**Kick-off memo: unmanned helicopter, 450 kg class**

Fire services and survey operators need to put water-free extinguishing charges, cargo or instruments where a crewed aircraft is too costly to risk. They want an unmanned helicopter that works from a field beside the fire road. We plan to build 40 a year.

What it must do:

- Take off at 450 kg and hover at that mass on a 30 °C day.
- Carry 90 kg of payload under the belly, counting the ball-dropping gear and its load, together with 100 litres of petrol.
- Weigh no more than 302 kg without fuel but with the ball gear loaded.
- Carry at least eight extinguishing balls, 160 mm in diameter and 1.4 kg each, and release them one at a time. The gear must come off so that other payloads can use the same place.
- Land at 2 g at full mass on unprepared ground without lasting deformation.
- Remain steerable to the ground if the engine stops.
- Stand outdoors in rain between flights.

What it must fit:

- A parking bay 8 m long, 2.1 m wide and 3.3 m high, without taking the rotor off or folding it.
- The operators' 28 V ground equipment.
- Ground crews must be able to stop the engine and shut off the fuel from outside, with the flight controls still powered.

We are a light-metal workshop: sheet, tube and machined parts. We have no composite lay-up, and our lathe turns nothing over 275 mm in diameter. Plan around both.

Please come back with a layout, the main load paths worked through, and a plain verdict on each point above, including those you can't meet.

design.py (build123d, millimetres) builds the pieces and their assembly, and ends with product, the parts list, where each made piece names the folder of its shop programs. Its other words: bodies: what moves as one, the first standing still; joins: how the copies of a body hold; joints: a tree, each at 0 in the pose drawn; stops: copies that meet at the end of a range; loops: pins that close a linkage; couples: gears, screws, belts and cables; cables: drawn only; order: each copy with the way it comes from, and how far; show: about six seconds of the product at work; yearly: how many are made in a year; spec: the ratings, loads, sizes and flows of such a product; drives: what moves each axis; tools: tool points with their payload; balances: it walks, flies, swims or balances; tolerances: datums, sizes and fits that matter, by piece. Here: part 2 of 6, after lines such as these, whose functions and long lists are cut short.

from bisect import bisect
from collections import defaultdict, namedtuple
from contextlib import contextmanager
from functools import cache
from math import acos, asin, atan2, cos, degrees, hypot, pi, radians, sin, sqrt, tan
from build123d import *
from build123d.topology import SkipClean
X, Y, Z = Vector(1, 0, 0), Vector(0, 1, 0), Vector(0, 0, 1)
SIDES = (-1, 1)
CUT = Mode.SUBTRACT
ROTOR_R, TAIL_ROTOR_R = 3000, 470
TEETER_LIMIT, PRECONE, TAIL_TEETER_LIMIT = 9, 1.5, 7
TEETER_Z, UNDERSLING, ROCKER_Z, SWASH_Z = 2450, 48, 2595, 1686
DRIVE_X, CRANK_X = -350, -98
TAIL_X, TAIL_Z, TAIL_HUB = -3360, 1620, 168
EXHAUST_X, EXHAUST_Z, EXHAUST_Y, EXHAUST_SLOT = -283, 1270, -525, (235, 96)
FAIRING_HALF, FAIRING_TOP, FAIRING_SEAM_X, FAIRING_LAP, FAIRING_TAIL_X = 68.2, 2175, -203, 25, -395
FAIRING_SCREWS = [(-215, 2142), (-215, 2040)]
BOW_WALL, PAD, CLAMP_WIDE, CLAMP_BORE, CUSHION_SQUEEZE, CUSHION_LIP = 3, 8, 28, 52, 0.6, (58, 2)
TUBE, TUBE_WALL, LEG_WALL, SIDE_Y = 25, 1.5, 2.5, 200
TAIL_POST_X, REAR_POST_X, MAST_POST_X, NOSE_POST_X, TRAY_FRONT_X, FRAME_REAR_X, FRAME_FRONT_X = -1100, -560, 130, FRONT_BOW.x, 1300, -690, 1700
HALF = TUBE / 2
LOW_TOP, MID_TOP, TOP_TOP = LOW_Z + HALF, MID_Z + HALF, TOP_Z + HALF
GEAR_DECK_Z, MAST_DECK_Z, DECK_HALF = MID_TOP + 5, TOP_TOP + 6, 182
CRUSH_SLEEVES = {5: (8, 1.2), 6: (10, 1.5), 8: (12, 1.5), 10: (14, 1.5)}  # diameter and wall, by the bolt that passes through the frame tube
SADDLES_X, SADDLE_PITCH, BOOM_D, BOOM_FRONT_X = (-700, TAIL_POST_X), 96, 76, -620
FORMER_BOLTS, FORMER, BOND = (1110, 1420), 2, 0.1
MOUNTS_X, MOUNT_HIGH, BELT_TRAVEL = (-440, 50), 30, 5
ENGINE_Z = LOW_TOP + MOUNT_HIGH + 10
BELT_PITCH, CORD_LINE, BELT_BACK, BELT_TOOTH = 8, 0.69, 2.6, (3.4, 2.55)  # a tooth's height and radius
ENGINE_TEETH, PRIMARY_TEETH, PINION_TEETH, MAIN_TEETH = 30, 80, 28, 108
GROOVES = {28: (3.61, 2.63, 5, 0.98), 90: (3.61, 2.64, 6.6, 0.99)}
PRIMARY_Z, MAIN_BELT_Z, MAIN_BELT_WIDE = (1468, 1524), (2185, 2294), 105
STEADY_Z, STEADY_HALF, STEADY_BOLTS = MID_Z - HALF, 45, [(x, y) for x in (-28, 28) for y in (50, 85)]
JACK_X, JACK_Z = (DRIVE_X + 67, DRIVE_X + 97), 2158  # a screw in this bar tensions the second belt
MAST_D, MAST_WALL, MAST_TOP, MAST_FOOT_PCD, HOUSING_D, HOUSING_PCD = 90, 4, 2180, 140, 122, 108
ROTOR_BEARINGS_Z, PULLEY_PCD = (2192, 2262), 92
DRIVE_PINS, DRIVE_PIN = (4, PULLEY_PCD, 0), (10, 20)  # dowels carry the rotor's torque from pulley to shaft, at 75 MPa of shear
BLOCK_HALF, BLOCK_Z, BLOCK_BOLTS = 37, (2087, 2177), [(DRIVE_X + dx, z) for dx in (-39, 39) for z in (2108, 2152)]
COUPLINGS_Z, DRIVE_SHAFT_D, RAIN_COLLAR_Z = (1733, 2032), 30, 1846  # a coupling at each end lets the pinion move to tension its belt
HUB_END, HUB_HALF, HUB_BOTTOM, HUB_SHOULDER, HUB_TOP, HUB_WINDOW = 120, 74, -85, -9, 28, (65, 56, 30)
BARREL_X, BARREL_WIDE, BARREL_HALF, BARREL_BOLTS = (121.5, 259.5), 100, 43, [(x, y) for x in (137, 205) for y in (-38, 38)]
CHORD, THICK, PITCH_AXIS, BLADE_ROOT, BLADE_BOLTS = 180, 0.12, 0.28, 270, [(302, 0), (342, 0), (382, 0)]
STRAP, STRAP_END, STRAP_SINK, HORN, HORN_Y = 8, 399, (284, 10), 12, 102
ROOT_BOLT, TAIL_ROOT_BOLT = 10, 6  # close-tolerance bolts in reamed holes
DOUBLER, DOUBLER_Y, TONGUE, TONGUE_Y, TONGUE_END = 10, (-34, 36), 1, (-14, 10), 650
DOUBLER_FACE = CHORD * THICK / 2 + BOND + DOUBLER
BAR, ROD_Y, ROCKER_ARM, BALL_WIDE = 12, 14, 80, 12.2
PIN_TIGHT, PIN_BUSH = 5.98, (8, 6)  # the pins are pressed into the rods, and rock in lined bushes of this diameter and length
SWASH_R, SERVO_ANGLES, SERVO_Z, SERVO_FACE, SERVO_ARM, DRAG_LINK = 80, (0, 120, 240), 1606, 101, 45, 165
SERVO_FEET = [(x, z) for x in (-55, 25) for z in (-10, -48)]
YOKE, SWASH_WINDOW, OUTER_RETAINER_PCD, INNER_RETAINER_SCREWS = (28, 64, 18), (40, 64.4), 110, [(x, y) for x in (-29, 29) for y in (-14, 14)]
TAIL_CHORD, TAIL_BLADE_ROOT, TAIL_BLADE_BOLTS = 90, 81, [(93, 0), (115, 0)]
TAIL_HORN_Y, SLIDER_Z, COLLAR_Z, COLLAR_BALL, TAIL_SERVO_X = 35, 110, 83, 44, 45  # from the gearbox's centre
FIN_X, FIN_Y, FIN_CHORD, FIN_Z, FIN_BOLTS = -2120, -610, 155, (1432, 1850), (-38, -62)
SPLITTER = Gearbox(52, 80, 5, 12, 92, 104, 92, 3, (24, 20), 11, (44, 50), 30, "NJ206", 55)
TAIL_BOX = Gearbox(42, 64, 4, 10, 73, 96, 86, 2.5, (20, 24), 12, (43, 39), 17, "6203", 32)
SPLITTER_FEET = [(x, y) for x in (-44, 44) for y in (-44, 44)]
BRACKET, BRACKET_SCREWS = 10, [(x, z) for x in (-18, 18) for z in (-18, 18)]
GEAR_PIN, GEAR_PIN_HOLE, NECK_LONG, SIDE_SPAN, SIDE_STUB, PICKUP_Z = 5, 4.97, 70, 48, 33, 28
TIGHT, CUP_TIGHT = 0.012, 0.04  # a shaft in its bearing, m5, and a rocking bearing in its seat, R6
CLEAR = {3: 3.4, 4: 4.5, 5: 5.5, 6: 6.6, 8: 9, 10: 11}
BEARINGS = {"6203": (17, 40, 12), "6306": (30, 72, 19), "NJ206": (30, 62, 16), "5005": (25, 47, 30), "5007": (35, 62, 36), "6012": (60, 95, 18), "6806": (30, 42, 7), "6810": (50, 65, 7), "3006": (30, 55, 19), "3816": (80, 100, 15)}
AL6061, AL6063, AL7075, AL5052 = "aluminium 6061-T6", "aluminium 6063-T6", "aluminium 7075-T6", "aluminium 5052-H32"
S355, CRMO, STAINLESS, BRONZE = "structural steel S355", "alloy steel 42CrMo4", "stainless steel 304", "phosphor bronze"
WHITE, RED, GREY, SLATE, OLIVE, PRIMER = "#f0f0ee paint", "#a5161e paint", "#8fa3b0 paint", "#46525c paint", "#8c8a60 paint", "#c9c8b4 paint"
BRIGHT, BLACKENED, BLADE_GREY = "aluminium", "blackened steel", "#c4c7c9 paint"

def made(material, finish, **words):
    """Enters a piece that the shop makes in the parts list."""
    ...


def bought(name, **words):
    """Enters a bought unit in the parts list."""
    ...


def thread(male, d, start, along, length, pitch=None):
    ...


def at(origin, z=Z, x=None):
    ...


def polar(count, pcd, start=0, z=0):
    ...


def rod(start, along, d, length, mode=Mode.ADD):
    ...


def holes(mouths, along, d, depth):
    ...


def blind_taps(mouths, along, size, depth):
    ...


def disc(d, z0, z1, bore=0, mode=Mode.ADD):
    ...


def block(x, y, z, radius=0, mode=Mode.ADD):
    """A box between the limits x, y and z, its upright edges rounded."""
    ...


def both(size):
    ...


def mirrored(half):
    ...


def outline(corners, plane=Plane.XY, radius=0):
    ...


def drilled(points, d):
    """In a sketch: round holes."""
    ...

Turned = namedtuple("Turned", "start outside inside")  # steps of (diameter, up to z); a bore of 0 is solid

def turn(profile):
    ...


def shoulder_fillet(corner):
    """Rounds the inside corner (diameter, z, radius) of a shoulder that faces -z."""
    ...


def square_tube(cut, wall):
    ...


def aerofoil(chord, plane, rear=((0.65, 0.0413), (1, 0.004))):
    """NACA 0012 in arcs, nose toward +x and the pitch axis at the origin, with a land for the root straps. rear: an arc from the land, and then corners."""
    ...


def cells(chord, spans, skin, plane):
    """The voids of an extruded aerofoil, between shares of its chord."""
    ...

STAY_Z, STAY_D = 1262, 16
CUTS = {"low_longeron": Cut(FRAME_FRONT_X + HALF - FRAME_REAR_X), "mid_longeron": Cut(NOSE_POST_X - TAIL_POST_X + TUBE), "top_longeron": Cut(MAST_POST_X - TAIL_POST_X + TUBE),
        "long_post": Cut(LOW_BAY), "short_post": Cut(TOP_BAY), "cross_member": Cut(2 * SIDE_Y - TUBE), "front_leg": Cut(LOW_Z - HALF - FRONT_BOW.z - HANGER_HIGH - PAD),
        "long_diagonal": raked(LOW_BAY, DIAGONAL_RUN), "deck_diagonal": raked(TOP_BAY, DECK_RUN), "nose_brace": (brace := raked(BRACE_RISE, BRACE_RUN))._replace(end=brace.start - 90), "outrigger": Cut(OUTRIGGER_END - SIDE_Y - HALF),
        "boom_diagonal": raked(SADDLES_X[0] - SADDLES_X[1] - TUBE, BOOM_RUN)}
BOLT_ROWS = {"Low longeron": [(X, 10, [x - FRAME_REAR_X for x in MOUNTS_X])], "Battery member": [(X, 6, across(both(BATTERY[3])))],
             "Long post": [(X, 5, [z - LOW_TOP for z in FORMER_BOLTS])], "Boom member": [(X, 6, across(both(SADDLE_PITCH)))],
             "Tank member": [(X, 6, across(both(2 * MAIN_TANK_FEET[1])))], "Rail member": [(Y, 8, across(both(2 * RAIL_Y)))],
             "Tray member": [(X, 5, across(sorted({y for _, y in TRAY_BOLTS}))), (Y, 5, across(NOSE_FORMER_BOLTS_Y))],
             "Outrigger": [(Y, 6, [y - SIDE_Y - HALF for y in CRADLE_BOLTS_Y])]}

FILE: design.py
def sleeve_hole(size):
    return CRUSH_SLEEVES[size][0] + (0.1 if size < 10 else 0)


def frame_tube(cut, piece=None, wall=TUBE_WALL):
    with BuildPart() as part:
        square_tube(CUTS[cut], wall)
        for way, size, distances in BOLT_ROWS.get(piece, ()):
            holes([way * HALF + Z * z for z in distances], -way, sleeve_hole(size), TUBE)
    return part.part


@made(S355, PRIMER)
def make_low_longeron():
    return frame_tube("low_longeron", "Low longeron")


@made(S355, PRIMER)
def make_mid_longeron():
    return frame_tube("mid_longeron")


@made(S355, PRIMER)
def make_top_longeron():
    return frame_tube("top_longeron")


@made(S355, PRIMER)
def make_long_post():
    return frame_tube("long_post", "Long post")


@made(S355, PRIMER)
def make_short_post():
    return frame_tube("short_post")


@made(S355, PRIMER)
def make_cross_member():
    return frame_tube("cross_member")


@made(S355, PRIMER)
def make_boom_member():
    return frame_tube("cross_member", "Boom member")


@made(S355, PRIMER)
def make_tank_member():
    return frame_tube("cross_member", "Tank member")


@made(S355, PRIMER)
def make_rail_member():
    return frame_tube("cross_member", "Rail member")


@made(S355, PRIMER)
def make_tray_member():
    return frame_tube("cross_member", "Tray member")


@made(S355, PRIMER)
def make_battery_member():
    return frame_tube("cross_member", "Battery member")


@made(S355, PRIMER)
def make_front_leg():
    return frame_tube("front_leg", wall=LEG_WALL)


@made(S355, PRIMER)
def make_long_diagonal():
    return frame_tube("long_diagonal")


@made(S355, PRIMER)
def make_deck_diagonal():
    return frame_tube("deck_diagonal")


@made(S355, PRIMER)
def make_boom_diagonal():
    return frame_tube("boom_diagonal")


@made(S355, PRIMER)
def make_nose_brace():
    return frame_tube("nose_brace")


@made(S355, SLATE)
def make_outrigger():
    return frame_tube("outrigger", "Outrigger")


def crush_sleeve(size):
    """Welded through a frame tube, so that the bolt clamps solid metal."""
    d, wall = CRUSH_SLEEVES[size]
    with BuildPart() as part:
        disc(d, -HALF, HALF, d - 2 * wall)
    return part.part


@made(S355, PRIMER)
def make_sleeve_5():
    return crush_sleeve(5)


@made(S355, PRIMER)
def make_sleeve_6():
    return crush_sleeve(6)


@made(S355, PRIMER)
def make_sleeve_8():
    return crush_sleeve(8)


@made(S355, PRIMER)
def make_sleeve_10():
    return crush_sleeve(10)


@made(S355, PRIMER)
def make_foot_pad():
    with BuildPart() as part:
        with BuildSketch():
            with Locations((0, 16)):
                RectangleRounded(90, 66, 8)
            drilled([(0, 0)], CLEAR[10])
        extrude(amount=PAD)
    return part.part


def servo_place(angle):
    """A swashplate servo: z is its output, which points at the mast; its arm lies along -x and y is up."""
    return Rot(0, 0, angle) * at((SERVO_FACE, -SERVO_ARM, SERVO_Z), -X, -Y)


DRAG_POST = (-SWASH_R - BALL_WIDE / 2 - 10, DRAG_LINK)
GEAR_DECK_X, GEAR_DECK_MEMBERS_X = (-445, 175), (-432.5, -255, MAST_POST_X)


@made(S355, PRIMER)
def make_gearbox_deck():
    with BuildPart() as part:
        with BuildSketch():
            add(outline([(x, y) for x, ys in zip(GEAR_DECK_X, (SIDES, SIDES[::-1])) for y in (ys[0] * DECK_HALF, ys[1] * DECK_HALF)][::-1], radius=10))
            drilled([(0, 0)], 186)
            drilled([(DRIVE_X, 0)], 2 * SPLITTER.half + 2)
            drilled([(DRIVE_X + x, y) for x, y in SPLITTER_FEET], CLEAR[6])
            drilled([(x, side * 120) for x in (DRIVE_X,) for side in SIDES], 84)
            drilled([(60, 135)], 62)
            with Locations(*[(CRANK_X - y, x) for x, y in STEADY_BOLTS]):
                SlotOverall(CLEAR[8] + BELT_TRAVEL, CLEAR[8], mode=CUT)  # the slots tension the first belt
            drilled([tuple((servo_place(angle) * Pos(x, 0, z)).position)[:2] for angle in SERVO_ANGLES for x, z in SERVO_FEET], CLEAR[5])
            drilled([DRAG_POST], CLEAR[8])
        extrude(amount=GEAR_DECK_Z - MID_TOP)
    return part.part


@made(S355, PRIMER)
def make_mast_deck():
    with BuildPart() as part:
        with BuildSketch():
            RectangleRounded(2 * MAST_POST_X + 12, 2 * SIDE_Y + 12, 10)
            drilled([(0, 0)], 60)
            drilled(polar(8, MAST_FOOT_PCD, 22.5), CLEAR[8])
            drilled([(x, y) for x in (-62, 62) for y in (-130, 130)], 80)
        extrude(amount=MAST_DECK_Z - TOP_TOP)
    return part.part


STAY_LONG = -EXHAUST_Y - 45 - 3 - SIDE_Y - HALF  # up to the heat shield


@made(S355, SLATE)
def make_exhaust_stay():
    with BuildPart() as part:
        disc(STAY_D, 0, STAY_LONG)
        blind_taps([(0, 0, STAY_LONG)], -Z, 8, 16)
    return part.part


# ======== Mast. These pieces are drawn at their height in the aircraft.

MAST_BORE, FOOT_TOP, CROWN = MAST_D - 2 * MAST_WALL, MAST_DECK_Z + 12, MAST_TOP - 12
STEADY = BEARINGS["6810"]
MAST_FOOT = Turned(MAST_DECK_Z, [(MAST_FOOT_PCD + 22, FOOT_TOP), (MAST_BORE - 0.3, FOOT_TOP + 20)], [(STEADY[1], MAST_DECK_Z + STEADY[2]), (61, FOOT_TOP + 20)])


@made(AL6061, PRIMER)
def make_mast_foot():
    with BuildPart() as part:
        turn(MAST_FOOT)
        holes(polar(8, MAST_FOOT_PCD, 22.5, MAST_DECK_Z), Z, CLEAR[8], 12)
    return part.part


@made(AL6061, PRIMER)
def make_mast_tube():
    with BuildPart() as part:
        disc(MAST_D, FOOT_TOP, CROWN, MAST_BORE)
    return part.part


MAST_CROWN = Turned(CROWN - 16, [(MAST_BORE - 0.3, CROWN), (HOUSING_D, MAST_TOP), (BEARINGS["6012"][1] - 0.1, MAST_TOP + 4)], [(72, MAST_TOP - 2), (86, MAST_TOP + 4)])


@made(AL6061, PRIMER)
def make_mast_crown():
    with BuildPart() as part:
        turn(MAST_CROWN)
        holes(polar(6, HOUSING_PCD, 30, CROWN), Z, CLEAR[6], 12)
    return part.part


GUSSET, GUSSET_ROOT_X = 5, -sqrt((MAST_D / 2) ** 2 - BLOCK_HALF ** 2)
# The belt pushes the pinion sideways with 2.3 kN. A level web and a sloping floor close the gussets to a box
WEB, WEB_Z, WEB_REAR_X, GUSSET_TOP = 4, 2090, DRIVE_X + 55, FAIRING_TOP - 3
GUSSET_EDGE = [Vector(-310, WEB_Z), Vector(-60, 1860)]
FLOOR_LONG, FLOOR_TOP_X = 299, WEB_REAR_X + 8


@made(AL6061, PRIMER)
def make_mast_gusset():
    rear = DRIVE_X - 50
    with BuildPart() as part:
        with BuildSketch():
            add(outline([(GUSSET_ROOT_X, 1860), (GUSSET_ROOT_X, 2140), (-75, 2140), (-103, GUSSET_TOP), (rear, GUSSET_TOP), (rear, WEB_Z), *GUSSET_EDGE]))
            drilled([(-90, 1975), (-88, 2060), (-160, 2060), (-160, 2127)], 52)
            drilled([(-258, 2121)], 40)
            with Locations(*BLOCK_BOLTS):
                SlotOverall(CLEAR[8] + BELT_TRAVEL, CLEAR[8], mode=CUT)  # the slots tension the second belt
            drilled(FAIRING_SCREWS, 4)
        extrude(amount=GUSSET, dir=Z)
    return part.part


@made(AL6061, PRIMER)
def make_gusset_web():
    with BuildPart() as part:
        block((WEB_REAR_X, GUSSET_ROOT_X - 4), both(2 * BLOCK_HALF), (0, WEB))
        holes([(0, 0, 0)], Z, MAST_D, WEB)
        holes([p for p in polar(6, HOUSING_PCD, 30) if p[0] < -MAST_D / 2], Z, 12, WEB)  # for the driver of the housing's screws
    return part.part


@made(AL6061, PRIMER)
def make_gusset_floor():
    with BuildPart() as part:
        block((0, FLOOR_LONG), both(2 * BLOCK_HALF), (0, WEB))
    return part.part


@made(AL6061, PRIMER)
def make_jack_bar():
    with BuildPart() as part:
        block(JACK_X, both(2 * BLOCK_HALF), both(25))
        holes([(JACK_X[0], 0, 0)], X, 10, JACK_X[1] - JACK_X[0])
    return part.part


ROTOR_BEARING = BEARINGS["6012"]
LOWER_SEAT_TOP, HOUSING_TOP = (z + ROTOR_BEARING[2] for z in ROTOR_BEARINGS_Z)
ROTOR_HOUSING = Turned(MAST_TOP, [(HOUSING_D, HOUSING_TOP)], [(ROTOR_BEARING[1], LOWER_SEAT_TOP), (87, ROTOR_BEARINGS_Z[1]), (ROTOR_BEARING[1], HOUSING_TOP)])


@made(AL7075, BRIGHT)
def make_rotor_housing():
    with BuildPart() as part:
        turn(ROTOR_HOUSING)
        blind_taps(polar(6, HOUSING_PCD, 30, MAST_TOP), Z, 6, 16)
    return part.part


ROTOR_SPACER = Turned(LOWER_SEAT_TOP, [(68, ROTOR_BEARINGS_Z[1])], [(60.2, ROTOR_BEARINGS_Z[1])])


def plain(profile):
    with BuildPart() as part:
        turn(profile)
    return part.part


@made(S355, BLACKENED)
def make_rotor_spacer():
    return plain(ROTOR_SPACER)


SHAFT_FOOT, SHAFT_TOP, SHAFT_D, SHAFT_BORE, SLEEVE_D = 2180.5, TEETER_Z + 29, 68, 44, 50
PULLEY_TOP, HEAD_D, HEAD_FLAT = MAIN_BELT_Z[1] + 1, 110, 35
SHAFT_FLANGE_Z = PULLEY_TOP + 8
ROTOR_SHAFT = Turned(SHAFT_FOOT, [(ROTOR_BEARING[0] + TIGHT, HOUSING_TOP), (SHAFT_D, SHAFT_FLANGE_Z), (HEAD_D, SHAFT_TOP)],
                     [(SLEEVE_D + 0.1, SHAFT_FOOT + 40), (SHAFT_BORE, SHAFT_TOP - 10), (46, SHAFT_TOP)])
SHAFT_NECK = (SHAFT_D, SHAFT_FLANGE_Z + 10, 2 * TEETER_Z - SHAFT_TOP)
# Each teeter bearing takes 14 kN of the torque, and is rated 65 kN at rest. Only its outer ring stands on the seat's ledge
TEETER_BEARING, TEETER_SEAT, TEETER_RELIEF = BEARINGS["5005"], 24, 36
# A shaft nut's thread runs out into a relief that reaches under the bearing's ring
ROTOR_RELIEF = (57, ROTOR_BEARINGS_Z[0] - 1.5, ROTOR_BEARINGS_Z[0] + 2.65)


def relief(groove):
    d, z0, z1 = groove
    disc(d + 50, z0, z1, d, CUT)


@made(CRMO, BLACKENED, threads=[thread(True, 60, (0, 0, SHAFT_FOOT), Z, ROTOR_RELIEF[1] - SHAFT_FOOT, 2)])
def make_rotor_shaft():
    with BuildPart() as part:
        turn(ROTOR_SHAFT)
        relief(ROTOR_RELIEF)
        relief(SHAFT_NECK)
        holes(polar(8, PULLEY_PCD, 22.5, SHAFT_FLANGE_Z), Z, 8, 10)
        holes(polar(*DRIVE_PINS, SHAFT_FLANGE_Z), Z, DRIVE_PIN[0] - 0.03, 10)
        holes([(0, -HEAD_D / 2, TEETER_Z)], Y, TEETER_RELIEF, HEAD_D)
        for side in SIDES:
            block(sorted((side * HEAD_FLAT, side * HEAD_D)), both(HEAD_D), (SHAFT_NECK[2], SHAFT_TOP), mode=CUT)
            holes([(0, side * TEETER_SEAT, TEETER_Z)], Y * side, TEETER_BEARING[1] - CUP_TIGHT, HEAD_D / 2)
    return part.part


# ======== Toothed pulleys and belts

MODULE = BELT_PITCH / pi


def pulley_d(teeth):
    return round(teeth * MODULE - 2 * CORD_LINE, 1)


def half_gap(teeth, module, shift, r):
    """Half the angle between two involute teeth of 20 degrees, at the radius r."""
    involute = lambda a: tan(a) - a
    base = teeth * module / 2 * cos(radians(20))
    return (pi / 2 - 2 * shift * tan(radians(20))) / teeth - involute(radians(20)) + involute(acos(min(base / r, 1)))


def groove_line(teeth):
    """One side of a groove on the x axis: centre and radius of the bottom arc, the flank's outward normal, and centre and radius of the tip's arc."""
    depth, bottom, lean, tip = GROOVES[max(count for count in GROOVES if count <= teeth)]
    r = pulley_d(teeth) / 2
    centre, normal, along = Vector(r - depth + bottom, 0), Vector(-sin(radians(lean)), cos(radians(lean))), Vector(cos(radians(lean)), sin(radians(lean)))
    start = centre + normal * (bottom + tip)
    run = sqrt(start.dot(along) ** 2 - start.length ** 2 + (r + 0.03 - tip) ** 2) - start.dot(along)
    return centre, bottom, normal, start + along * run, tip


def grooves(teeth, z0, z1):
    centre, bottom, normal, corner, tip = groove_line(teeth)
    out = corner.normalized()
    line = [centre + normal * bottom, corner - normal * tip, corner + (out - normal).normalized() * tip, corner + out * tip, corner + out * (tip + 1)]
    left, right = ([Vector(p.X, side * p.Y, z0) for p in line] for side in SIDES)
    edges = [Edge.make_three_point_arc(left[0], (centre.X - bottom, 0, z0), right[0]), Edge.make_line(left[-1], right[-1])]
    edges += [edge for p in (left, right) for edge in (Edge.make_line(*p[:2]), Edge.make_three_point_arc(*p[1:4]), Edge.make_line(*p[3:]))]
    groove = Solid.extrude(Face(Wire(edges)), Z * (z1 - z0))
    add([Rot(0, 0, 360 * k / teeth) * groove for k in range(teeth)], mode=CUT)


# The dowel holes are reamed through rim and pulley, and through pulley and shaft, while these are screwed together; the three stay a set
# The main pulley is two halves, dowelled and screwed together, as the grooves' cutter reaches only 30 from a face
PULLEY_SPLIT, RIM_BORE, RIM_SCREWS, RIM_DOWELS = sum(MAIN_BELT_Z) / 2, 245, (8, 255, 0), (2, 255, 22.5)
MAIN_PULLEY = Turned(PULLEY_SPLIT, [(pulley_d(MAIN_TEETH), PULLEY_TOP), (HEAD_D + 4, SHAFT_FLANGE_Z)], [(RIM_BORE, PULLEY_TOP - 13), (SHAFT_D + 0.05, SHAFT_FLANGE_Z)])
PULLEY_RIM = Turned(MAIN_BELT_Z[0] - 1, [(pulley_d(MAIN_TEETH), PULLEY_SPLIT)], [(RIM_BORE, PULLEY_SPLIT)])
MAIN_PULLEY_WINDOWS, PULLEY_SCREW_Z, PULLEY_SINK, RIM_DOWEL = (polar(8, 180, 0, PULLEY_TOP), 50), PULLEY_TOP - 4, 14, (6, 20)


@made(AL7075, "black anodised aluminium")
def make_main_pulley():
    with BuildPart() as part:
        turn(MAIN_PULLEY)
        holes(polar(8, PULLEY_PCD, 22.5, SHAFT_FLANGE_Z), -Z, 8.4, 25)
        holes(polar(*DRIVE_PINS, SHAFT_FLANGE_Z), -Z, DRIVE_PIN[0] + 0.02, 25)
        holes(polar(8, PULLEY_PCD, 22.5, PULLEY_SCREW_Z), -Z, PULLEY_SINK, 10)
        holes(MAIN_PULLEY_WINDOWS[0], -Z, MAIN_PULLEY_WINDOWS[1], 13)
        blind_taps(polar(*RIM_SCREWS, PULLEY_SPLIT), Z, 5, 16)
        holes(polar(*RIM_DOWELS, PULLEY_SPLIT), Z, PIN_TIGHT, RIM_DOWEL[1] / 2 + 2)
        grooves(MAIN_TEETH, PULLEY_SPLIT, PULLEY_TOP)
    return part.part


@made(AL7075, "black anodised aluminium")
def make_pulley_rim():
    with BuildPart() as part:
        turn(PULLEY_RIM)
        holes(polar(*RIM_SCREWS, PULLEY_RIM.start), Z, CLEAR[5], PULLEY_SPLIT - PULLEY_RIM.start)
        holes(polar(*RIM_DOWELS, PULLEY_SPLIT), -Z, RIM_DOWEL[0] + 0.02, PULLEY_SPLIT - PULLEY_RIM.start)
        grooves(MAIN_TEETH, PULLEY_RIM.start, PULLEY_SPLIT)
    return part.part


# DIN 6885, on the +x side of a shaft, and a second one opposite. A square-ended key lies in a way that is longer by its round ends
Keyway = namedtuple("Keyway", "z long wide radius deep high count square", defaults=(1, False))


def key_turns(key):
    return [Rot(0, 0, 180 * k) for k in range(key.count)]


def way_long(key):
    return key.long + key.wide * key.square


def keyway(key):
    floor = Plane((key.radius - key.deep, 0, key.z), x_dir=Z, z_dir=X) * key_outline(key._replace(long=way_long(key)))
    add([turned * Solid.extrude(floor, X * 10) for turned in key_turns(key)], mode=CUT)


def key_outline(key):
    ends = [Vector(side * (key.long - key.wide) / 2, 0) for side in SIDES]
    r = key.wide / 2
    return Face(Wire([Edge.make_three_point_arc(p - Y * r, p + X * side * r, p + Y * r) for side, p in zip(SIDES, ends)] + [Edge.make_line(ends[0] + Y * side * r, ends[1] + Y * side * r) for side in SIDES]))


def hub_keyway(key, z, spare=0.3):
    top = key.radius - key.deep + key.high + spare
    block((-top * (key.count - 1), top), both(key.wide + 0.04), z, mode=CUT)


def coupling_key(z):
    return Keyway(z, 36, 8, DRIVE_SHAFT_D / 2, 4, 7, 2)


COUPLING_GAP, COUPLING_KEY = 4, 23  # from a coupling's middle to a shaft's end, and to the middle of its key
PINION_BEARING, PINION_TOP = BEARINGS["5007"], MAIN_BELT_Z[1] - 3  # the overhung belt puts 20 kN on the upper one
PINION = Turned(COUPLINGS_Z[1] + COUPLING_GAP, [(DRIVE_SHAFT_D, BLOCK_Z[0] - 12), (PINION_BEARING[0] + TIGHT, PINION_TOP), (48, MAIN_BELT_Z[1])], None)
PINION_RELIEF = (32.7, BLOCK_Z[0] - 1, BLOCK_Z[0] + 2.15)
PINION_KEYS = [coupling_key(COUPLINGS_Z[1] + COUPLING_KEY), Keyway(PINION_TOP - 36, 63, 10, PINION_BEARING[0] / 2, 5, 8)]


@made(CRMO, BLACKENED, threads=[thread(True, 35, (0, 0, BLOCK_Z[0] - 12), Z, 11, 1.5)])
def make_pinion_shaft():
    with BuildPart() as part:
        turn(PINION)
        relief(PINION_RELIEF)
        blind_taps([(0, 0, MAIN_BELT_Z[1])], -Z, 8, 16)
        for key in PINION_KEYS:
            keyway(key)
    return part.part


@bought("toothed pulley HTD 28-8M-105, steel, bore 35 H7 with keyway", material="steel C45", finish=BLACKENED)
def make_belt_pinion():
    with BuildPart() as part:
        disc(pulley_d(PINION_TEETH), MAIN_BELT_Z[0], PINION_TOP, PINION_BEARING[0] + 0.02)
        hub_keyway(PINION_KEYS[1], MAIN_BELT_Z)
        grooves(PINION_TEETH, MAIN_BELT_Z[0], PINION_TOP)
    return part.part


PINION_FLANGE_D = 82
PINION_COLLAR = Turned(BLOCK_Z[1], [(42, MAIN_BELT_Z[0] - 2), (PINION_FLANGE_D, MAIN_BELT_Z[0])], [(PINION_BEARING[0] + 0.1, MAIN_BELT_Z[0])])
PINION_SPACER = Turned(BLOCK_Z[0] + PINION_BEARING[2], [(42, BLOCK_Z[1] - PINION_BEARING[2])], [(PINION_BEARING[0] + 0.2, BLOCK_Z[1] - PINION_BEARING[2])])


@made(S355, BLACKENED)
def make_pinion_collar():
    return plain(PINION_COLLAR)


@made(S355, BLACKENED)
def make_pinion_spacer():
    return plain(PINION_SPACER)


def washer(d, bore, thick, points=(), screw=4):
    with BuildPart() as part:
        with BuildSketch():
            Circle(d / 2)
            if bore:
                Circle(bore / 2, mode=CUT)
            if points:
                drilled(points, CLEAR[screw])
        extrude(amount=thick)
    return part.part


@made(STAINLESS, "stainless steel")
def make_pinion_flange():
    return washer(PINION_FLANGE_D, CLEAR[8], 2)


@made(AL7075, OLIVE)
def make_pinion_block():
    low, high = BLOCK_Z
    with BuildPart() as part:
        block(both(98), both(2 * BLOCK_HALF), BLOCK_Z)
        holes([(0, 0, low)], Z, 56, high - low)
        holes([(0, 0, low), (0, 0, high - PINION_BEARING[2])], Z, PINION_BEARING[1], PINION_BEARING[2])
        for side in SIDES:
            blind_taps([(x - DRIVE_X, side * BLOCK_HALF, z) for x, z in BLOCK_BOLTS], -Y * side, 8, 18)
    return part.part


DRIVE_KEYS = [coupling_key(z - side * COUPLING_KEY) for side, z in zip(SIDES, COUPLINGS_Z)]


@made(CRMO, "#55565a paint")
def make_drive_shaft():
    with BuildPart() as part:
        disc(DRIVE_SHAFT_D, COUPLINGS_Z[0] + COUPLING_GAP, COUPLINGS_Z[1] - COUPLING_GAP)
        for key in DRIVE_KEYS:
            keyway(key)
    return part.part


RAIN_COLLAR = Turned(0, [(70, 4), (46, 18)], [(30.1, 18)])


@made(AL6061, BRIGHT)
def make_rain_collar():
    with BuildPart() as part:
        turn(RAIN_COLLAR)
        holes([(0, -23, 11)], Y, 5, 12)
    return part.part


# Two freewheels carry 650 Nm, twice the mean torque, on a key that bears 120 MPa. The pulley hangs on them by its shoulder, and is keyed to their outer rings
FREEWHEEL, FREEWHEELS, FREEWHEEL_TOP = (40, 80, 22), 2, PRIMARY_Z[1] - 4
FREEWHEEL_Z = FREEWHEEL_TOP - FREEWHEELS * FREEWHEEL[2]
PRIMARY_PULLEY = Turned(PRIMARY_Z[0], [(pulley_d(PRIMARY_TEETH), PRIMARY_Z[1])], [(FREEWHEEL[1] - 0.03, FREEWHEEL_TOP), (72, PRIMARY_Z[1])])
PULLEY_KEYWAY, PRIMARY_WINDOW = (10.04, 45), 40


@made(AL7075, "black anodised aluminium")
def make_primary_pulley():
    with BuildPart() as part:
        turn(PRIMARY_PULLEY)
        holes(polar(8, 144, 22.5, PRIMARY_Z[1]), -Z, PRIMARY_WINDOW, PRIMARY_Z[1] - PRIMARY_Z[0])
        block((0, PULLEY_KEYWAY[1]), both(PULLEY_KEYWAY[0]), PRIMARY_Z, mode=CUT)
        grooves(PRIMARY_TEETH, *PRIMARY_Z)
    return part.part


CLUTCH_Z, ENGINE_PULLEY_BOLTS = (ENGINE_Z + 358, PRIMARY_Z[0]), (6, 50, 30)  # count, circle and first angle
ENGINE_PULLEY = Turned(PRIMARY_Z[0], [(pulley_d(ENGINE_TEETH), PRIMARY_Z[1])], [(32.05, PRIMARY_Z[1])])


@made(AL7075, "black anodised aluminium")
def make_engine_pulley():
    with BuildPart() as part:
        turn(ENGINE_PULLEY)
        holes(polar(*ENGINE_PULLEY_BOLTS, PRIMARY_Z[1]), -Z, CLEAR[6], 56)
        grooves(ENGINE_TEETH, *PRIMARY_Z)
    return part.part

JOURNAL_BEARING, JOURNAL_FLANGE = BEARINGS["6306"], PRIMARY_Z[1] + 4
JOURNAL = Turned(PRIMARY_Z[1] - 8, [(32, PRIMARY_Z[1]), (90, JOURNAL_FLANGE), (38, STEADY_Z), (JOURNAL_BEARING[0] + TIGHT, STEADY_Z + JOURNAL_BEARING[2])], None)


@made(CRMO, BLACKENED)
def make_pulley_journal():
    with BuildPart() as part:
        turn(JOURNAL)
        holes(polar(*ENGINE_PULLEY_BOLTS, JOURNAL_FLANGE), -Z, CLEAR[6], 4)
    return part.part


@made(AL6061, BRIGHT)
def make_steady_block():
    with BuildPart() as part:
        block(both(2 * STEADY_HALF), (-STEADY_HALF, 100), both(TUBE), 12)
        holes([(0, 0, -HALF)], Z, JOURNAL_BEARING[1] + 0.02, TUBE)  # H7: the outer ring floats endwise
        blind_taps([(x, y, HALF) for x, y in STEADY_BOLTS], -Z, 8, 17)
    return part.part


def belt(wheels, z0, wide):
    """A belt round two pulleys (x, teeth)."""
    (xa, ra), (xb, rb) = ((x, pulley_d(teeth) / 2) for x, teeth in wheels)
    slope = (ra - rb) / (xb - xa)
    normal = lambda side: Vector(slope, side * sqrt(1 - slope ** 2))

    def loop(grow):
        a, b = ({side: Vector(x, 0) + normal(side) * (r + grow) for side in SIDES} for x, r in ((xa, ra), (xb, rb)))
        return Wire([Edge.make_line(a[1], b[1]), Edge.make_three_point_arc(b[1], (xb + rb + grow, 0), b[-1]), Edge.make_line(b[-1], a[-1]), Edge.make_three_point_arc(a[-1], (xa - ra - grow, 0), a[1])])

    high, round_ = BELT_TOOTH
    with BuildPart() as part:
        with BuildSketch(Plane.XY.offset(z0)):
            add(Face(loop(BELT_BACK), [loop(0)]))
            for side in SIDES:
                a, b = Vector(xa, 0) + normal(side) * ra, Vector(xb, 0) + normal(side) * rb
                run, n = (b - a).normalized(), normal(side)
                for s in range(44, int((b - a).length) - 40, BELT_PITCH):  # the teeth that lie in the pulleys' grooves are left out
                    p = [a + run * (s + u) - n * v for u, v in ((-round_, -1), (-round_, high - round_), (0, high), (round_, high - round_), (round_, -1))][::side]
                    add(Face(Wire([Edge.make_line(*p[:2]), Edge.make_three_point_arc(*p[1:4]), Edge.make_line(*p[3:]), Edge.make_line(p[4], p[0])])))
        extrude(amount=wide, dir=Z)
    return part.part


@bought("high-torque toothed belt HTD 1272-8M-105, polyurethane with carbon cord, 101 kW on 28 teeth at 2210 rpm", material="rubber", finish="black rubber", grams=640)
def make_main_belt():
    return belt([(DRIVE_X, PINION_TEETH), (0, MAIN_TEETH)], MAIN_BELT_Z[0] + 1, MAIN_BELT_WIDE)


@bought("high-torque toothed belt HTD 960-8M-50, polyurethane with carbon cord", material="rubber", finish="black rubber", grams=240)
def make_primary_belt():
    return belt([(DRIVE_X, PRIMARY_TEETH), (CRANK_X, ENGINE_TEETH)], PRIMARY_Z[0] + 3, 50)


# ======== Bevel gearboxes

SIDE_BEARING, SEAL_WIDE, SPIGOT, FLANGE = BEARINGS["6203"], 7, 8, 6


def gear_case(box):
    h = box.half
    with BuildPart() as part:
        block(both(2 * h), both(2 * h), both(2 * h))
        holes([(0, 0, -h)], Z, box.bore, 2 * h)
        holes([(0, 0, 0)], X, box.bore, h)
        for face, pcd in ((at(Z * h, Z, X), box.pcd), (at(-Z * h, -Z, X), box.pcd), (at(X * h, X, Y), box.neck_pcd)):
            blind_taps([(face * Pos(p)).position for p in polar(4, pcd, 45)], -Plane(face).z_dir, box.screw, box.tapped)
        holes([(-h, 0, 0)], X, 12, h - box.bore / 2 + 2)
        if box is SPLITTER:
            blind_taps([(x, y, h) for x, y in SPLITTER_FEET], -Z, 6, 14)
            holes([(0, h, PICKUP_Z)], -Y, 8, h)
        else:
            blind_taps([(x, -h, z) for x, z in BRACKET_SCREWS], Y, 5, 11)
    return part.part


def cover_profile(box):
    _, outer, wide = BEARINGS[box.bearing]
    shoulder = box.seats[0] + wide
    top = shoulder + 2 + SEAL_WIDE
    return Turned(box.half - SPIGOT, [(box.bore - 0.04, box.half), (2 * box.half, box.half + FLANGE), (outer + 14, top)], [(outer, shoulder), (box.seal - 2, shoulder + 2), (box.seal, top)])


def gear_cover(box):
    with BuildPart() as part:
        turn(cover_profile(box))
        holes(polar(4, box.pcd, 45, box.half), Z, CLEAR[box.screw], FLANGE)
    return part.part


def neck_profile(box):
    """The tail's neck is turned 0.1 under the measured bore of its boom."""
    back, (_, outer, wide) = box.seats[1], SIDE_BEARING
    end = back + NECK_LONG
    body = outer + 16 if box is SPLITTER else BOOM_D - 4.1
    return Turned(box.half - SPIGOT / 2, [(box.bore - 0.04, box.half), (box.neck_d, box.half + FLANGE), (body, end)], [(outer, back + wide), (outer - 5, back + SIDE_SPAN), (outer, end)])


NECK_WAIST = (52, TAIL_BOX.half + 18, TAIL_BOX.half + 46)
BOOM_SCREWS = [(angle, NECK_WAIST[2] + 10) for angle in (0, 90, 180, 270)]


def gear_neck(box):
    with BuildPart() as part:
        turn(neck_profile(box))
        holes(polar(4, box.neck_pcd, 45, box.half), Z, CLEAR[box.screw], FLANGE)
        if box is TAIL_BOX:
            relief(NECK_WAIST)
            for angle, z in BOOM_SCREWS:
                way = Vector(polar(1, 2, angle)[0])
                blind_taps([way * (BOOM_D / 2 - 2) + Z * z], -way, 6, 12)
    return part.part


@made(AL6061, OLIVE)
def make_splitter_case():
    return gear_case(SPLITTER)


@made(AL6061, OLIVE)
def make_splitter_cover():
    return gear_cover(SPLITTER)


@made(AL6061, OLIVE)
def make_splitter_neck():
    return gear_neck(SPLITTER)


@made(AL6061, OLIVE)
def make_tail_case():
    return gear_case(TAIL_BOX)


@made(AL6061, OLIVE)
def make_tail_cover():
    return gear_cover(TAIL_BOX)


@made(AL6061, OLIVE)
def make_tail_neck():
    return gear_neck(TAIL_BOX)


GEAR_HUB = 19  # length of a gear's bore
SIDE_SHAFT = Turned(-GEAR_HUB, [(17 + TIGHT, SIDE_SPAN + SIDE_BEARING[2]), (22, NECK_LONG + 1), (17, NECK_LONG + SIDE_STUB)], None)
SIDE_KEY = Keyway(NECK_LONG + 17.5, 28, 5, 8.5, 3, 5)
SPLITTER_END = TAIL_Z - FREEWHEEL_Z - 0.5
SPLITTER_KEYS = [coupling_key(TAIL_Z - COUPLINGS_Z[0] + COUPLING_KEY), Keyway(SPLITTER_END - 22.5, 45, 12, FREEWHEEL[0] / 2, 5, 8, square=True)]
PULLEY_KEY = Keyway(FREEWHEEL_Z + FREEWHEEL[2], 40, 10, FREEWHEEL[1] / 2, 3, 8)
SLIDER_KEY = Keyway(SLIDER_Z - 10, 56, 5, 8.5, 3, 5)
TAIL_FLATS, TAIL_PIN = 14, 8


@made(CRMO, "steel")
def make_side_shaft():
    with BuildPart() as part:
        turn(SIDE_SHAFT)
        holes([(0, -10, -GEAR_PIN)], Y, GEAR_PIN_HOLE, 20)
        keyway(SIDE_KEY)
    return part.part


# The splitter's bearings and gear go on from the top, against the shoulder of the thick end that carries the freewheels
SPLITTER_SEAT, SEAL_D = SPLITTER.seats[0] + BEARINGS[SPLITTER.bearing][2], 45
SPLITTER_SHAFT = Turned(TAIL_Z - COUPLINGS_Z[0] + COUPLING_GAP, [(SPLITTER.shaft + TIGHT, SPLITTER_SEAT), (38, SPLITTER_SEAT + 1.5), (SEAL_D, TAIL_Z - FREEWHEEL_TOP), (FREEWHEEL[0], SPLITTER_END)], None)
SPLITTER_FILLET = (*SPLITTER_SHAFT.outside[0], 1)
TAIL_OUTPUT = Turned(-TAIL_BOX.seats[0] - SIDE_BEARING[2], [(TAIL_BOX.shaft + TIGHT, -TAIL_BOX.seats[0]), (TAIL_BOX.shaft + 5, TAIL_BOX.seats[0] - GEAR_HUB), (TAIL_BOX.shaft + TIGHT, TAIL_HUB + 14)], None)


@made(CRMO, "steel")
def make_splitter_shaft():
    with BuildPart() as part:
        turn(SPLITTER_SHAFT)
        shoulder_fillet(SPLITTER_FILLET)
        holes([(0, -20, SPLITTER.seats[0] - GEAR_PIN)], Y, GEAR_PIN_HOLE, 40)
        blind_taps([(0, 0, SPLITTER_END)], -Z, 10, 22)
        for key in SPLITTER_KEYS:
            keyway(key)
    return part.part


@made(CRMO, "steel")
def make_tail_output():
    with BuildPart() as part:
        turn(TAIL_OUTPUT)
        holes([(0, -10, TAIL_BOX.seats[0] - GEAR_PIN)], Y, GEAR_PIN_HOLE, 20)
        holes([(0, -10, TAIL_HUB)], Y, TAIL_PIN, 20)
        for side in SIDES:
            block(both(20), sorted((side * TAIL_FLATS / 2, side * 10)), (TAIL_HUB - 8, TAIL_HUB + 15), mode=CUT)
        keyway(SLIDER_KEY)
    return part.part


GEAR_SPACER = Turned(-SPLITTER.seats[0], [(36, SPLITTER.seats[0] - GEAR_HUB)], [(SPLITTER.shaft + 0.1, SPLITTER.seats[0] - GEAR_HUB)])


@made(S355, "steel")
def make_gear_spacer():
    return plain(GEAR_SPACER)


@made(STAINLESS, "stainless steel")
def make_end_washer():
    return washer(FREEWHEEL[0] + 12, CLEAR[10], 4)


def bevel_gear(module, teeth, mate, face, back, bore):
    """Straight bevel gear with its apex at the origin and the back of its hub at z = back."""
    cone, r = atan2(teeth, mate), module * teeth / 2
    reach = r / sin(cone)
    out, along = Vector(cos(cone), 0, -sin(cone)), Vector(sin(cone), 0, cos(cone))
    toe = 1 - face / reach
    flat = lambda p: (p.X, p.Z)
    heel = [along * reach + out * h for h in (module, -1.9 * module)]
    front = back - GEAR_HUB
    corners = [(bore / 2, front), ((heel[1] * toe).X - 1, front), flat(heel[1] * toe), flat(heel[0] * toe), flat(heel[0]), flat(heel[1]),
               (bore / 2 + 6, heel[1].Z), (bore / 2 + 6, back - 1), (bore / 2 + 2.8, back - 1), (bore / 2 + 2.8, back), (bore / 2, back)]
    virtual = teeth / cos(cone)
    flank_ = [(v, half_gap(virtual, module, -0.06, v)) for v in (virtual * module / 2 + h * module for h in (-1.25, -0.4, 0.3, 1.15))]
    gap = [along * reach + out * (v * cos(a) - virtual * module / 2) + Y * side * v * sin(a) for side in SIDES for v, a in flank_[::side]]
    space = Solid.make_loft([Wire.make_polygon([p * f for p in gap]) for f in (toe - 0.03, 1.03)], True)
    with BuildPart() as part:
        revolve(outline(corners, Plane.XZ), Axis.Z)
        add([Rot(0, 0, 360 * k / teeth) * space for k in range(teeth)], mode=CUT)
        holes([(0, -bore / 2 - 6, back - GEAR_PIN)], Y, GEAR_PIN, bore + 12)
    return part.part


# ======== Rotor head. The hub's origin is on the teeter axis; a grip's is on the pitch axis, x along the blade, y to its horn.
# Seen from above, the rotor turns clockwise.

# A blade and its grip pull 67 kN. The precone lets that pull carry the lift; what bending is left, 1600 Nm at most, goes through a long pilot,
# and the thread behind it is only pulled. The grip turns on two sealed needle bearings and a thrust bearing in a closed cup of grease
SPINDLE_D, SPINDLE_THREAD, NUT_SEAT, SPINDLE_SEAT, SPINDLE_NUT = 50, 30, HUB_WINDOW[0] + 1, HUB_END - 44, (46, 15)
NEEDLE, NEEDLES_X, THRUST, THRUST_X, CUP_D = (SPINDLE_D, 58, 24), (BARREL_X[0], 191), (SPINDLE_D, 78, 22), 217, 80
TEETER_PIN_D, PIN_SCREWS, STOP_SCREWS, STOP_THICK = 32, polar(4, 43, 45), [(84, -24), (84, 24)], 10
SPAN_FRAME = Pos(0, 0, -UNDERSLING) * Rot(0, -PRECONE, 0)
HUB_PLAN = [(-HUB_END - 5, 42), (-60, HUB_HALF), (60, HUB_HALF), (HUB_END + 5, 42)]
NUT_FACE = (40, NUT_SEAT), both(78), (-60, 45), 10.5


def hub_end(z):
    """The end face stands square to its spindle."""
    return HUB_END / cos(radians(PRECONE)) - (z + UNDERSLING) * tan(radians(PRECONE)), z


def hub_side():
    half = [hub_end(HUB_BOTTOM), hub_end(HUB_SHOULDER), (58, HUB_SHOULDER), (22, HUB_TOP)]
    with BuildSketch(mode=Mode.PRIVATE) as side:
        add(outline(half + [(-x, z) for x, z in half[::-1]]))
        fillet([v for v in side.vertices() if abs(v.X) < NUT_SEAT], 11)
        fillet([v for v in side.vertices() if abs(v.X) > SPINDLE_SEAT], 3)
    return side.sketch.face()


@made(AL7075, OLIVE)
def make_hub():
    side_line = Plane.XZ * hub_side()
    with BuildPart(mode=Mode.PRIVATE) as room:
        block(*NUT_FACE)
        rod((0, 0, 0), X, SPINDLE_THREAD + 0.5, HUB_END)
        rod((SPINDLE_SEAT, 0, 0), X, SPINDLE_D, HUB_END)
    with BuildPart() as part:
        extrude(side_line, HUB_HALF, both=True)
        extrude(outline(mirrored(HUB_PLAN), Plane.XY.offset(HUB_BOTTOM)), 120, dir=Z, mode=Mode.INTERSECT)
        block(both(2 * HUB_WINDOW[0]), both(2 * HUB_WINDOW[1]), (HUB_BOTTOM, 30), HUB_WINDOW[2], CUT)
        holes([(0, -HUB_HALF, 0)], Y, TEETER_PIN_D, 2 * HUB_HALF)
        for side in SIDES:
            add(Rot(0, 0, 90 - 90 * side) * SPAN_FRAME * room.part, mode=CUT)
            blind_taps([(x, side * HUB_HALF, z) for x, z, _ in PIN_SCREWS], -Y * side, 5, 12)
            blind_taps([(side * x, y, HUB_BOTTOM) for x, y in STOP_SCREWS], Z, 6, 12)
    return part.part


@made("acetal (POM)", "black plastic")
def make_teeter_stop():
    """It meets the shaft before the hub can, and is renewed when it is marked."""
    edge = round((SHAFT_D / 2 + (STOP_THICK - HUB_BOTTOM) * sin(radians(TEETER_LIMIT))) / cos(radians(TEETER_LIMIT)), 1)
    with BuildPart() as part:
        block((edge - 2, 96), both(66), (0, STOP_THICK), 6)
        holes([(edge - SHAFT_D / 2 - 6, 0, 0)], Z, SHAFT_D + 12, STOP_THICK)
        holes(STOP_SCREWS, Z, CLEAR[6], STOP_THICK)
    return part.part


# A teeter pin is quenched and tempered, and bears 260 MPa in its fillet. A chamfered shim lies over the fillet, and leaves the hub 0.1 of float a side
PIN_FLANGE, SHIM, SHIM_CHAMFER, PIN_FLOAT = 5, 2, 1.3, 0.1
PIN_SHOULDER = TEETER_SEAT + TEETER_BEARING[2] + SHIM + PIN_FLOAT - HUB_HALF
TEETER_PIN = Turned(TEETER_SEAT + 1 - HUB_HALF, [(TEETER_BEARING[0] - 0.01, PIN_SHOULDER), (TEETER_PIN_D - 0.02, 0), (54, PIN_FLANGE)], None)
PIN_FILLET = (*TEETER_PIN.outside[0], 2)


@made(CRMO, BLACKENED)
def make_teeter_pin():
    with BuildPart() as part:
        turn(TEETER_PIN)
        shoulder_fillet(PIN_FILLET)
        holes(PIN_SCREWS, Z, CLEAR[5], PIN_FLANGE)
    return part.part


@made(STAINLESS, "stainless steel")
def make_teeter_shim():
    with BuildPart() as part:
        disc(TEETER_PIN_D - 1, 0, SHIM, TEETER_BEARING[0] + 0.3)
        chamfer(part.edges().filter_by(GeomType.CIRCLE).group_by(Axis.Z)[-1].sort_by(SortBy.RADIUS)[0], SHIM_CHAMFER)
    return part.part


SPINDLE_HEAD = THRUST_X + THRUST[2]
SPINDLE = Turned(NUT_SEAT - SPINDLE_NUT[1] - 1, [(SPINDLE_THREAD, SPINDLE_SEAT), (SPINDLE_D - 0.01, SPINDLE_HEAD), (72, SPINDLE_HEAD + 12)], None)
SPINDLE_RELIEF, SPANNER_HOLE, SPINDLE_BORE = (SPINDLE_THREAD - 2.3, SPINDLE_SEAT - 4.15, SPINDLE_SEAT), 6, (25, 95)


# Induction-hardened and ground, as the needles run on it
@made(CRMO, "steel", threads=[thread(True, SPINDLE_THREAD, (0, 0, SPINDLE.start), Z, SPINDLE_RELIEF[1] - SPINDLE.start)])
def make_spindle():
    with BuildPart() as part:
        turn(SPINDLE)
        relief(SPINDLE_RELIEF)
        holes(polar(2, 60, 0, SPINDLE_HEAD), Z, SPANNER_HOLE, 12)
        holes([(0, 0, SPINDLE_HEAD + 12)], -Z, *SPINDLE_BORE)
    return part.part


@made(AL7075, OLIVE)
def make_grip_barrel():
    with BuildPart() as part:
        block(BARREL_X, both(BARREL_WIDE), both(2 * BARREL_HALF), 3)
        for x, d in ((BARREL_X[0], NEEDLE[1] - CUP_TIGHT), (THRUST_X, THRUST[1]), (THRUST_X + 5, CUP_D)):
            holes([(x, 0, 0)], X, d, BARREL_X[1] - x)
        holes([(x, y, -BARREL_HALF) for x, y in BARREL_BOLTS], Z, ROOT_BOLT, 2 * BARREL_HALF)
    return part.part


def flat_link(corners, radius, bores, thick):
    with BuildPart() as part:
        with BuildSketch():
            add(outline(corners, radius=radius))
            for points, d in bores:
                drilled(points, d)
        extrude(amount=thick, dir=Z)
    return part.part


# A strap lies on the barrel, and its pad reaches down to the blade, so that the bolts work in shear alone. sink: from where, and how far, its outer face steps down
Strap = namedtuple("Strap", "plan thick step pad fillet bolts bolt sink", defaults=(None,))
BLADE_STRAP = Strap([(BARREL_X[0], BARREL_WIDE / 2), (BARREL_X[1], BARREL_WIDE / 2), (STRAP_END, 16)], STRAP, BLADE_ROOT, BARREL_HALF - DOUBLER_FACE, 5, BARREL_BOLTS + BLADE_BOLTS, ROOT_BOLT, STRAP_SINK)


def root_strap(strap):
    """Its outer face is z = 0."""
    with BuildPart() as part:
        extrude(outline(mirrored(strap.plan), radius=strap.thick), strap.thick + strap.pad, dir=Z)
        extrude(outline([(0, strap.thick), (strap.step, strap.thick), (strap.step, 60), (0, 60)], Plane.XZ, strap.fillet), 60, both=True, mode=CUT)
        if strap.sink:
            x, deep = strap.sink
            extrude(outline([(x, -20), (x + 200, -20), (x + 200, deep), (x, deep)], Plane.XZ, strap.fillet), 60, both=True, mode=CUT)
        holes(strap.bolts, Z, strap.bolt, strap.thick + strap.pad)
    return part.part


@made(AL7075, OLIVE)
def make_blade_strap():
    return root_strap(BLADE_STRAP)


@made(AL7075, OLIVE)
def make_pitch_horn():
    tip = BALL_WIDE / 2
    with BuildPart() as part:
        with BuildSketch():
            add(outline([(123, 25), (219, 25), (219, 51), (58, HORN_Y + 11), (tip, HORN_Y + 11), (tip, HORN_Y - 11), (50, HORN_Y - 11), (123, 56)], radius=6))
            drilled([p for p in BARREL_BOLTS if p[1] > 0], ROOT_BOLT)
        extrude(amount=HORN, dir=Z)
        blind_taps([(tip, HORN_Y, HORN / 2)], X, 6, 15)
    return part.part


# A spar with two cells and a steel rod in its nose, and two thin skins on a foam core behind it, balance the whole span at the quarter chord.
# The rod pulls 17 kN, and hangs by its upset head on the spar's root. Epoxy only beds it: it is pressed in at the tip until it shows at the root
TIP_CAP, WEIGHT_D, WEIGHT_Y, WEIGHT_HEAD, CHANNEL_D, BLADE_SKIN = 3, 13, 29.5, (20, 5), 13.8, 0.6
SPAR_CELLS = [((-19, -8), 7.5), ((7.5, 20), 7.3)]  # limits along the chord, and half the height
BLADE_LONG = ROTOR_R - TIP_CAP - BLADE_ROOT
BLADE_REAR, LIP_END, LIP, CORE_END = [(0.38, 0.0595), (0.4, 0.058), (1, 0.0038)], 0.47, 1.6, 0.96  # in shares of the chord, but for the lip's thickness in mm; the skins lap the spar's lips
TAIL_CELLS = [(0.08, 0.13, 0.2), (0.36, 0.5, 0.65, 0.82)]
FIN_CELLS = [(0.06, 0.12, 0.19), (0.45, 0.62, 0.82)]
Foil = namedtuple("Foil", "chord cells skin start end bolts bolt")
TAIL_FOIL = Foil(TAIL_CHORD, TAIL_CELLS, 1.25, TAIL_BLADE_ROOT, TAIL_ROTOR_R - 2, TAIL_BLADE_BOLTS, TAIL_ROOT_BOLT)
FIN_FOIL = Foil(FIN_CHORD, FIN_CELLS, 1.9, FIN_Z[0] - TAIL_Z + 2, FIN_Z[1] - TAIL_Z - 2, [(0, PITCH_AXIS * FIN_CHORD + x) for x in FIN_BOLTS], CLEAR[5])


def wing(foil):
    root = Plane.YZ.offset(foil.start)
    with BuildPart() as part:
        extrude(Face(aerofoil(foil.chord, root).outer_wire(), [cell.outer_wire() for cell in cells(foil.chord, foil.cells, foil.skin, root)]), foil.end - foil.start, dir=X)
        holes([(x, y, -20) for x, y in foil.bolts], Z, foil.bolt, 40)
    return part.part


def wing_cap(foil, thick):
    with BuildPart() as part:
        extrude(aerofoil(foil.chord, Plane.XY), thick, dir=Z)
    return part.part


def under_flank(u, depth):
    """The point of the blade's flat flank at the share u of its chord, so deep under it."""
    (u0, v0), (u1, v1) = BLADE_REAR[1:]
    return u, v0 + (v1 - v0) * (u - u0) / (u1 - u0) - depth / CHORD


def on_chord(u, v):
    return Vector((PITCH_AXIS - u) * CHORD, v * CHORD)


def spar_section(plane):
    start, seat_ = BLADE_REAR[1][0], BLADE_SKIN + BOND
    return aerofoil(CHORD, plane, BLADE_REAR[:2] + [under_flank(u, depth) for u, depth in ((start, seat_), (LIP_END, seat_), (LIP_END, seat_ + LIP), (start, seat_ + LIP))])


CORE_SECTION = mirrored([tuple(on_chord(*under_flank(u, BLADE_SKIN + BOND)))[:2] for u in (CORE_END, LIP_END + 0.001)])
SKIN_EDGES = [on_chord(*under_flank(u, 0)) for u in (BLADE_REAR[1][0] + 0.001, 1)]


def spar_cells(plane):
    return [outline(mirrored([(y, half) for y in span]), plane, 3) for span, half in SPAR_CELLS]


@made(AL6061, BLADE_GREY)
def make_main_blade():
    root = Plane.YZ.offset(BLADE_ROOT)
    with BuildPart() as part:
        extrude(spar_section(root), BLADE_LONG, dir=X)
        extrude(spar_cells(root), BLADE_LONG, dir=X, mode=CUT)
        holes([(BLADE_ROOT, WEIGHT_Y, 0)], X, CHANNEL_D, BLADE_LONG)
        holes([(x, y, -20) for x, y in BLADE_BOLTS], Z, ROOT_BOLT, 40)
    return part.part


# The doublers are etched, primed and bonded to the spar with epoxy film, and the three are then reamed as one. They take most of the blade's pull and bending
# round the bolt holes, and their tongues run out gently, so that the bond doesn't peel
DOUBLER_PLAN = [(BLADE_ROOT, DOUBLER_Y[0]), (STRAP_END, DOUBLER_Y[0]), *((TONGUE_END, y) for y in TONGUE_Y), (STRAP_END, DOUBLER_Y[1]), (BLADE_ROOT, DOUBLER_Y[1])]
DOUBLER_CORNER, DOUBLER_SLOPE = 8, (DOUBLER - TONGUE) / (TONGUE_END - STRAP_END)


@made(AL7075, BLADE_GREY)
def make_lower_doubler():
    with BuildPart() as part:
        extrude(outline(DOUBLER_PLAN, radius=DOUBLER_CORNER), DOUBLER_FACE, dir=Z)
        split(bisect_by=Plane((STRAP_END, 0, DOUBLER_FACE), z_dir=(DOUBLER_SLOPE, 0, 1)), keep=Keep.BOTTOM)
        extrude(aerofoil(CHORD, at((0, 0, BOND), X, Y), BLADE_REAR), ROTOR_R, dir=X, mode=CUT)
        holes(BLADE_BOLTS, Z, ROOT_BOLT, DOUBLER_FACE)
    return part.part


@made(AL7075, BLADE_GREY)
def make_upper_doubler():
    lower = make_lower_doubler()
    with BuildPart() as part:
        mirror(lower, about=Plane.XY)
    return part.part


@made(AL6061, BLADE_GREY)
def make_blade_skin():
    with BuildPart() as part:
        block((0, BLADE_LONG), (0, round((SKIN_EDGES[1] - SKIN_EDGES[0]).length, 1)), (0, BLADE_SKIN))
    return part.part


@made("foam", "#e6dfb8 plastic")
def make_blade_core():
    with BuildPart() as part:
        extrude(outline(CORE_SECTION, Plane.YZ.offset(BLADE_ROOT)), BLADE_LONG, dir=X)
    return part.part


@made("steel C45", "steel")
def make_nose_weight():
    with BuildPart() as part:
        disc(WEIGHT_D, 0, BLADE_LONG)
        disc(WEIGHT_HEAD[0], -WEIGHT_HEAD[1], 0)
    return part.part


@made(AL5052, RED)
def make_blade_cap():
    with BuildPart() as part:
        extrude(aerofoil(CHORD, Plane.XY, BLADE_REAR), TIP_CAP, dir=Z)
    return part.part


@made(AL5052, RED)
def make_root_cap():
    with BuildPart() as part:
        extrude(aerofoil(CHORD, Plane.XY, BLADE_REAR), TIP_CAP, dir=Z)
        holes([(WEIGHT_Y, 0, 0)], Z, WEIGHT_D + 0.4, TIP_CAP)
    return part.part


# ---- Controls inside the shaft

BAR_END = 7
BAR_LONG = ROCKER_Z - SWASH_Z + 2 * BAR_END


def pin_holes():
    holes([(-BAR, 0, z) for z in (BAR_END, BAR_LONG - BAR_END)], X, PIN_TIGHT, 2 * BAR)


@made("steel C45", "zinc steel")
def make_push_bar():
    with BuildPart() as part:
        block(both(BAR), both(BAR), (0, BAR_LONG))
        pin_holes()
    return part.part


@made("steel C45", "zinc steel")
def make_cyclic_rod():
    with BuildPart() as part:
        disc(BAR, 0, BAR_LONG)
        pin_holes()
    return part.part


ROCKER, ROCKER_PINS = 8, [(-ROD_Y, 0), (0, 0), (ROD_Y, 0)]


@made(AL7075, PRIMER)
def make_rocker_plate():
    """Its bushes' bores are blind: they keep the pins in and the weather out."""
    with BuildPart() as part:
        extrude(outline(mirrored([(-ROCKER_ARM - 9, 7), (-22, 14), (22, 14), (ROCKER_ARM + 9, 7)]), radius=5), ROCKER, dir=Z)
        holes(ROCKER_PINS, Z, PIN_BUSH[0], PIN_BUSH[1] + 0.2)
        holes([(side * ROCKER_ARM, 0) for side in SIDES], Z, 6.1, ROCKER)
    return part.part


UPPER_GUIDE = Turned(SHAFT_TOP - 10, [(46.08, SHAFT_TOP), (60, SHAFT_TOP + 6)], None)
SLEEVE_FOOT = MAST_DECK_Z + 12
LOWER_GUIDE = Turned(MAST_DECK_Z - 2, [(STEADY[0] + TIGHT, SLEEVE_FOOT), (SLEEVE_D - 3.1, SLEEVE_FOOT + 14)], None)
GUIDE_SQUARE, GUIDE_ROUND = BAR + 0.1, BAR + 1


def guide(profile):
    with BuildPart() as part:
        turn(profile)
        block(both(GUIDE_SQUARE), both(GUIDE_SQUARE), (profile.start, profile.start + 50), mode=CUT)
        holes([(0, side * ROD_Y, profile.start) for side in SIDES], Z, GUIDE_ROUND, 50)
    return part.part


@made(BRONZE, "bronze")
def make_upper_guide():
    return guide(UPPER_GUIDE)


@made(BRONZE, "bronze")
def make_lower_guide():
    return guide(LOWER_GUIDE)


@made(AL6061, BRIGHT)
def make_control_sleeve():
    with BuildPart() as part:
        disc(SLEEVE_D, SLEEVE_FOOT, SHAFT_FOOT + 40, SLEEVE_D - 3)
    return part.part


@made(AL7075, BRIGHT)
def make_swash_yoke():
    with BuildPart() as part:
        block(*map(both, YOKE), 4)
        block(both(BALL_WIDE), both(47), both(30), 3.5, CUT)
        holes([(-YOKE[0] / 2, y, 0) for y, _ in ROCKER_PINS], X, PIN_BUSH[0], YOKE[0])
        holes([(0, -YOKE[1] / 2, 0)], Y, PIN_BUSH[0], YOKE[1])
    return part.part


SWASH_BEARING = BEARINGS["3816"]
SWASH_HALF = SWASH_BEARING[2] / 2
SWASH_INNER = Turned(-SWASH_HALF, [(SWASH_BEARING[0] + TIGHT, SWASH_HALF), (SWASH_BEARING[0] + 6, SWASH_HALF + 3)], None)


@made(AL7075, BRIGHT)
def make_turning_ring():
    with BuildPart() as part:
        turn(SWASH_INNER)
        block(*map(both, SWASH_WINDOW), both(30), 5.5, CUT)
        holes([(0, -40, 0)], Y, PIN_TIGHT, 80)
        blind_taps([(x, y, -SWASH_HALF) for x, y in INNER_RETAINER_SCREWS], Z, 4, 9)
    return part.part


@made(STAINLESS, "stainless steel")
def make_inner_retainer():
    with BuildPart() as part:
        with BuildSketch():
            Circle(SWASH_BEARING[0] / 2 + 3)
            RectangleRounded(SWASH_WINDOW[0] + 4, SWASH_WINDOW[1], 6, mode=CUT)
            drilled(INNER_RETAINER_SCREWS, CLEAR[4])
        extrude(amount=2)
    return part.part


SWASH_LUGS, LUG_FACE = SERVO_ANGLES + (180,), SWASH_R - BALL_WIDE / 2


@made(AL7075, OLIVE)
def make_standing_ring():
    with BuildPart() as part:
        with BuildSketch(Plane.XY.offset(-SWASH_HALF - 3)) as plan:
            Circle(60)
            for angle in SWASH_LUGS:
                Rectangle(LUG_FACE, 16, rotation=angle, align=(Align.MIN, Align.CENTER))
            fillet([v for v in plan.vertices() if abs(hypot(v.X, v.Y) - 60) < 0.01 and abs(v.Y) > 1], 6)
            Circle(SWASH_BEARING[1] / 2 - 3, mode=CUT)
        extrude(amount=2 * SWASH_HALF + 3)
        holes([(0, 0, -SWASH_HALF)], Z, SWASH_BEARING[1], 20)
        blind_taps(polar(6, OUTER_RETAINER_PCD, 30, SWASH_HALF), -Z, 4, 9)
        for angle in SWASH_LUGS:
            way = Vector(polar(1, 2, angle)[0])
            blind_taps([way * LUG_FACE], -way, 6, 15)
    return part.part


@made(STAINLESS, "stainless steel")
def make_outer_retainer():
    return washer(120, SWASH_BEARING[1] - 6, 2, polar(6, OUTER_RETAINER_PCD, 30))


ARM_THICK, SPLINE, SMALL_SPLINE = 10, 12, 10
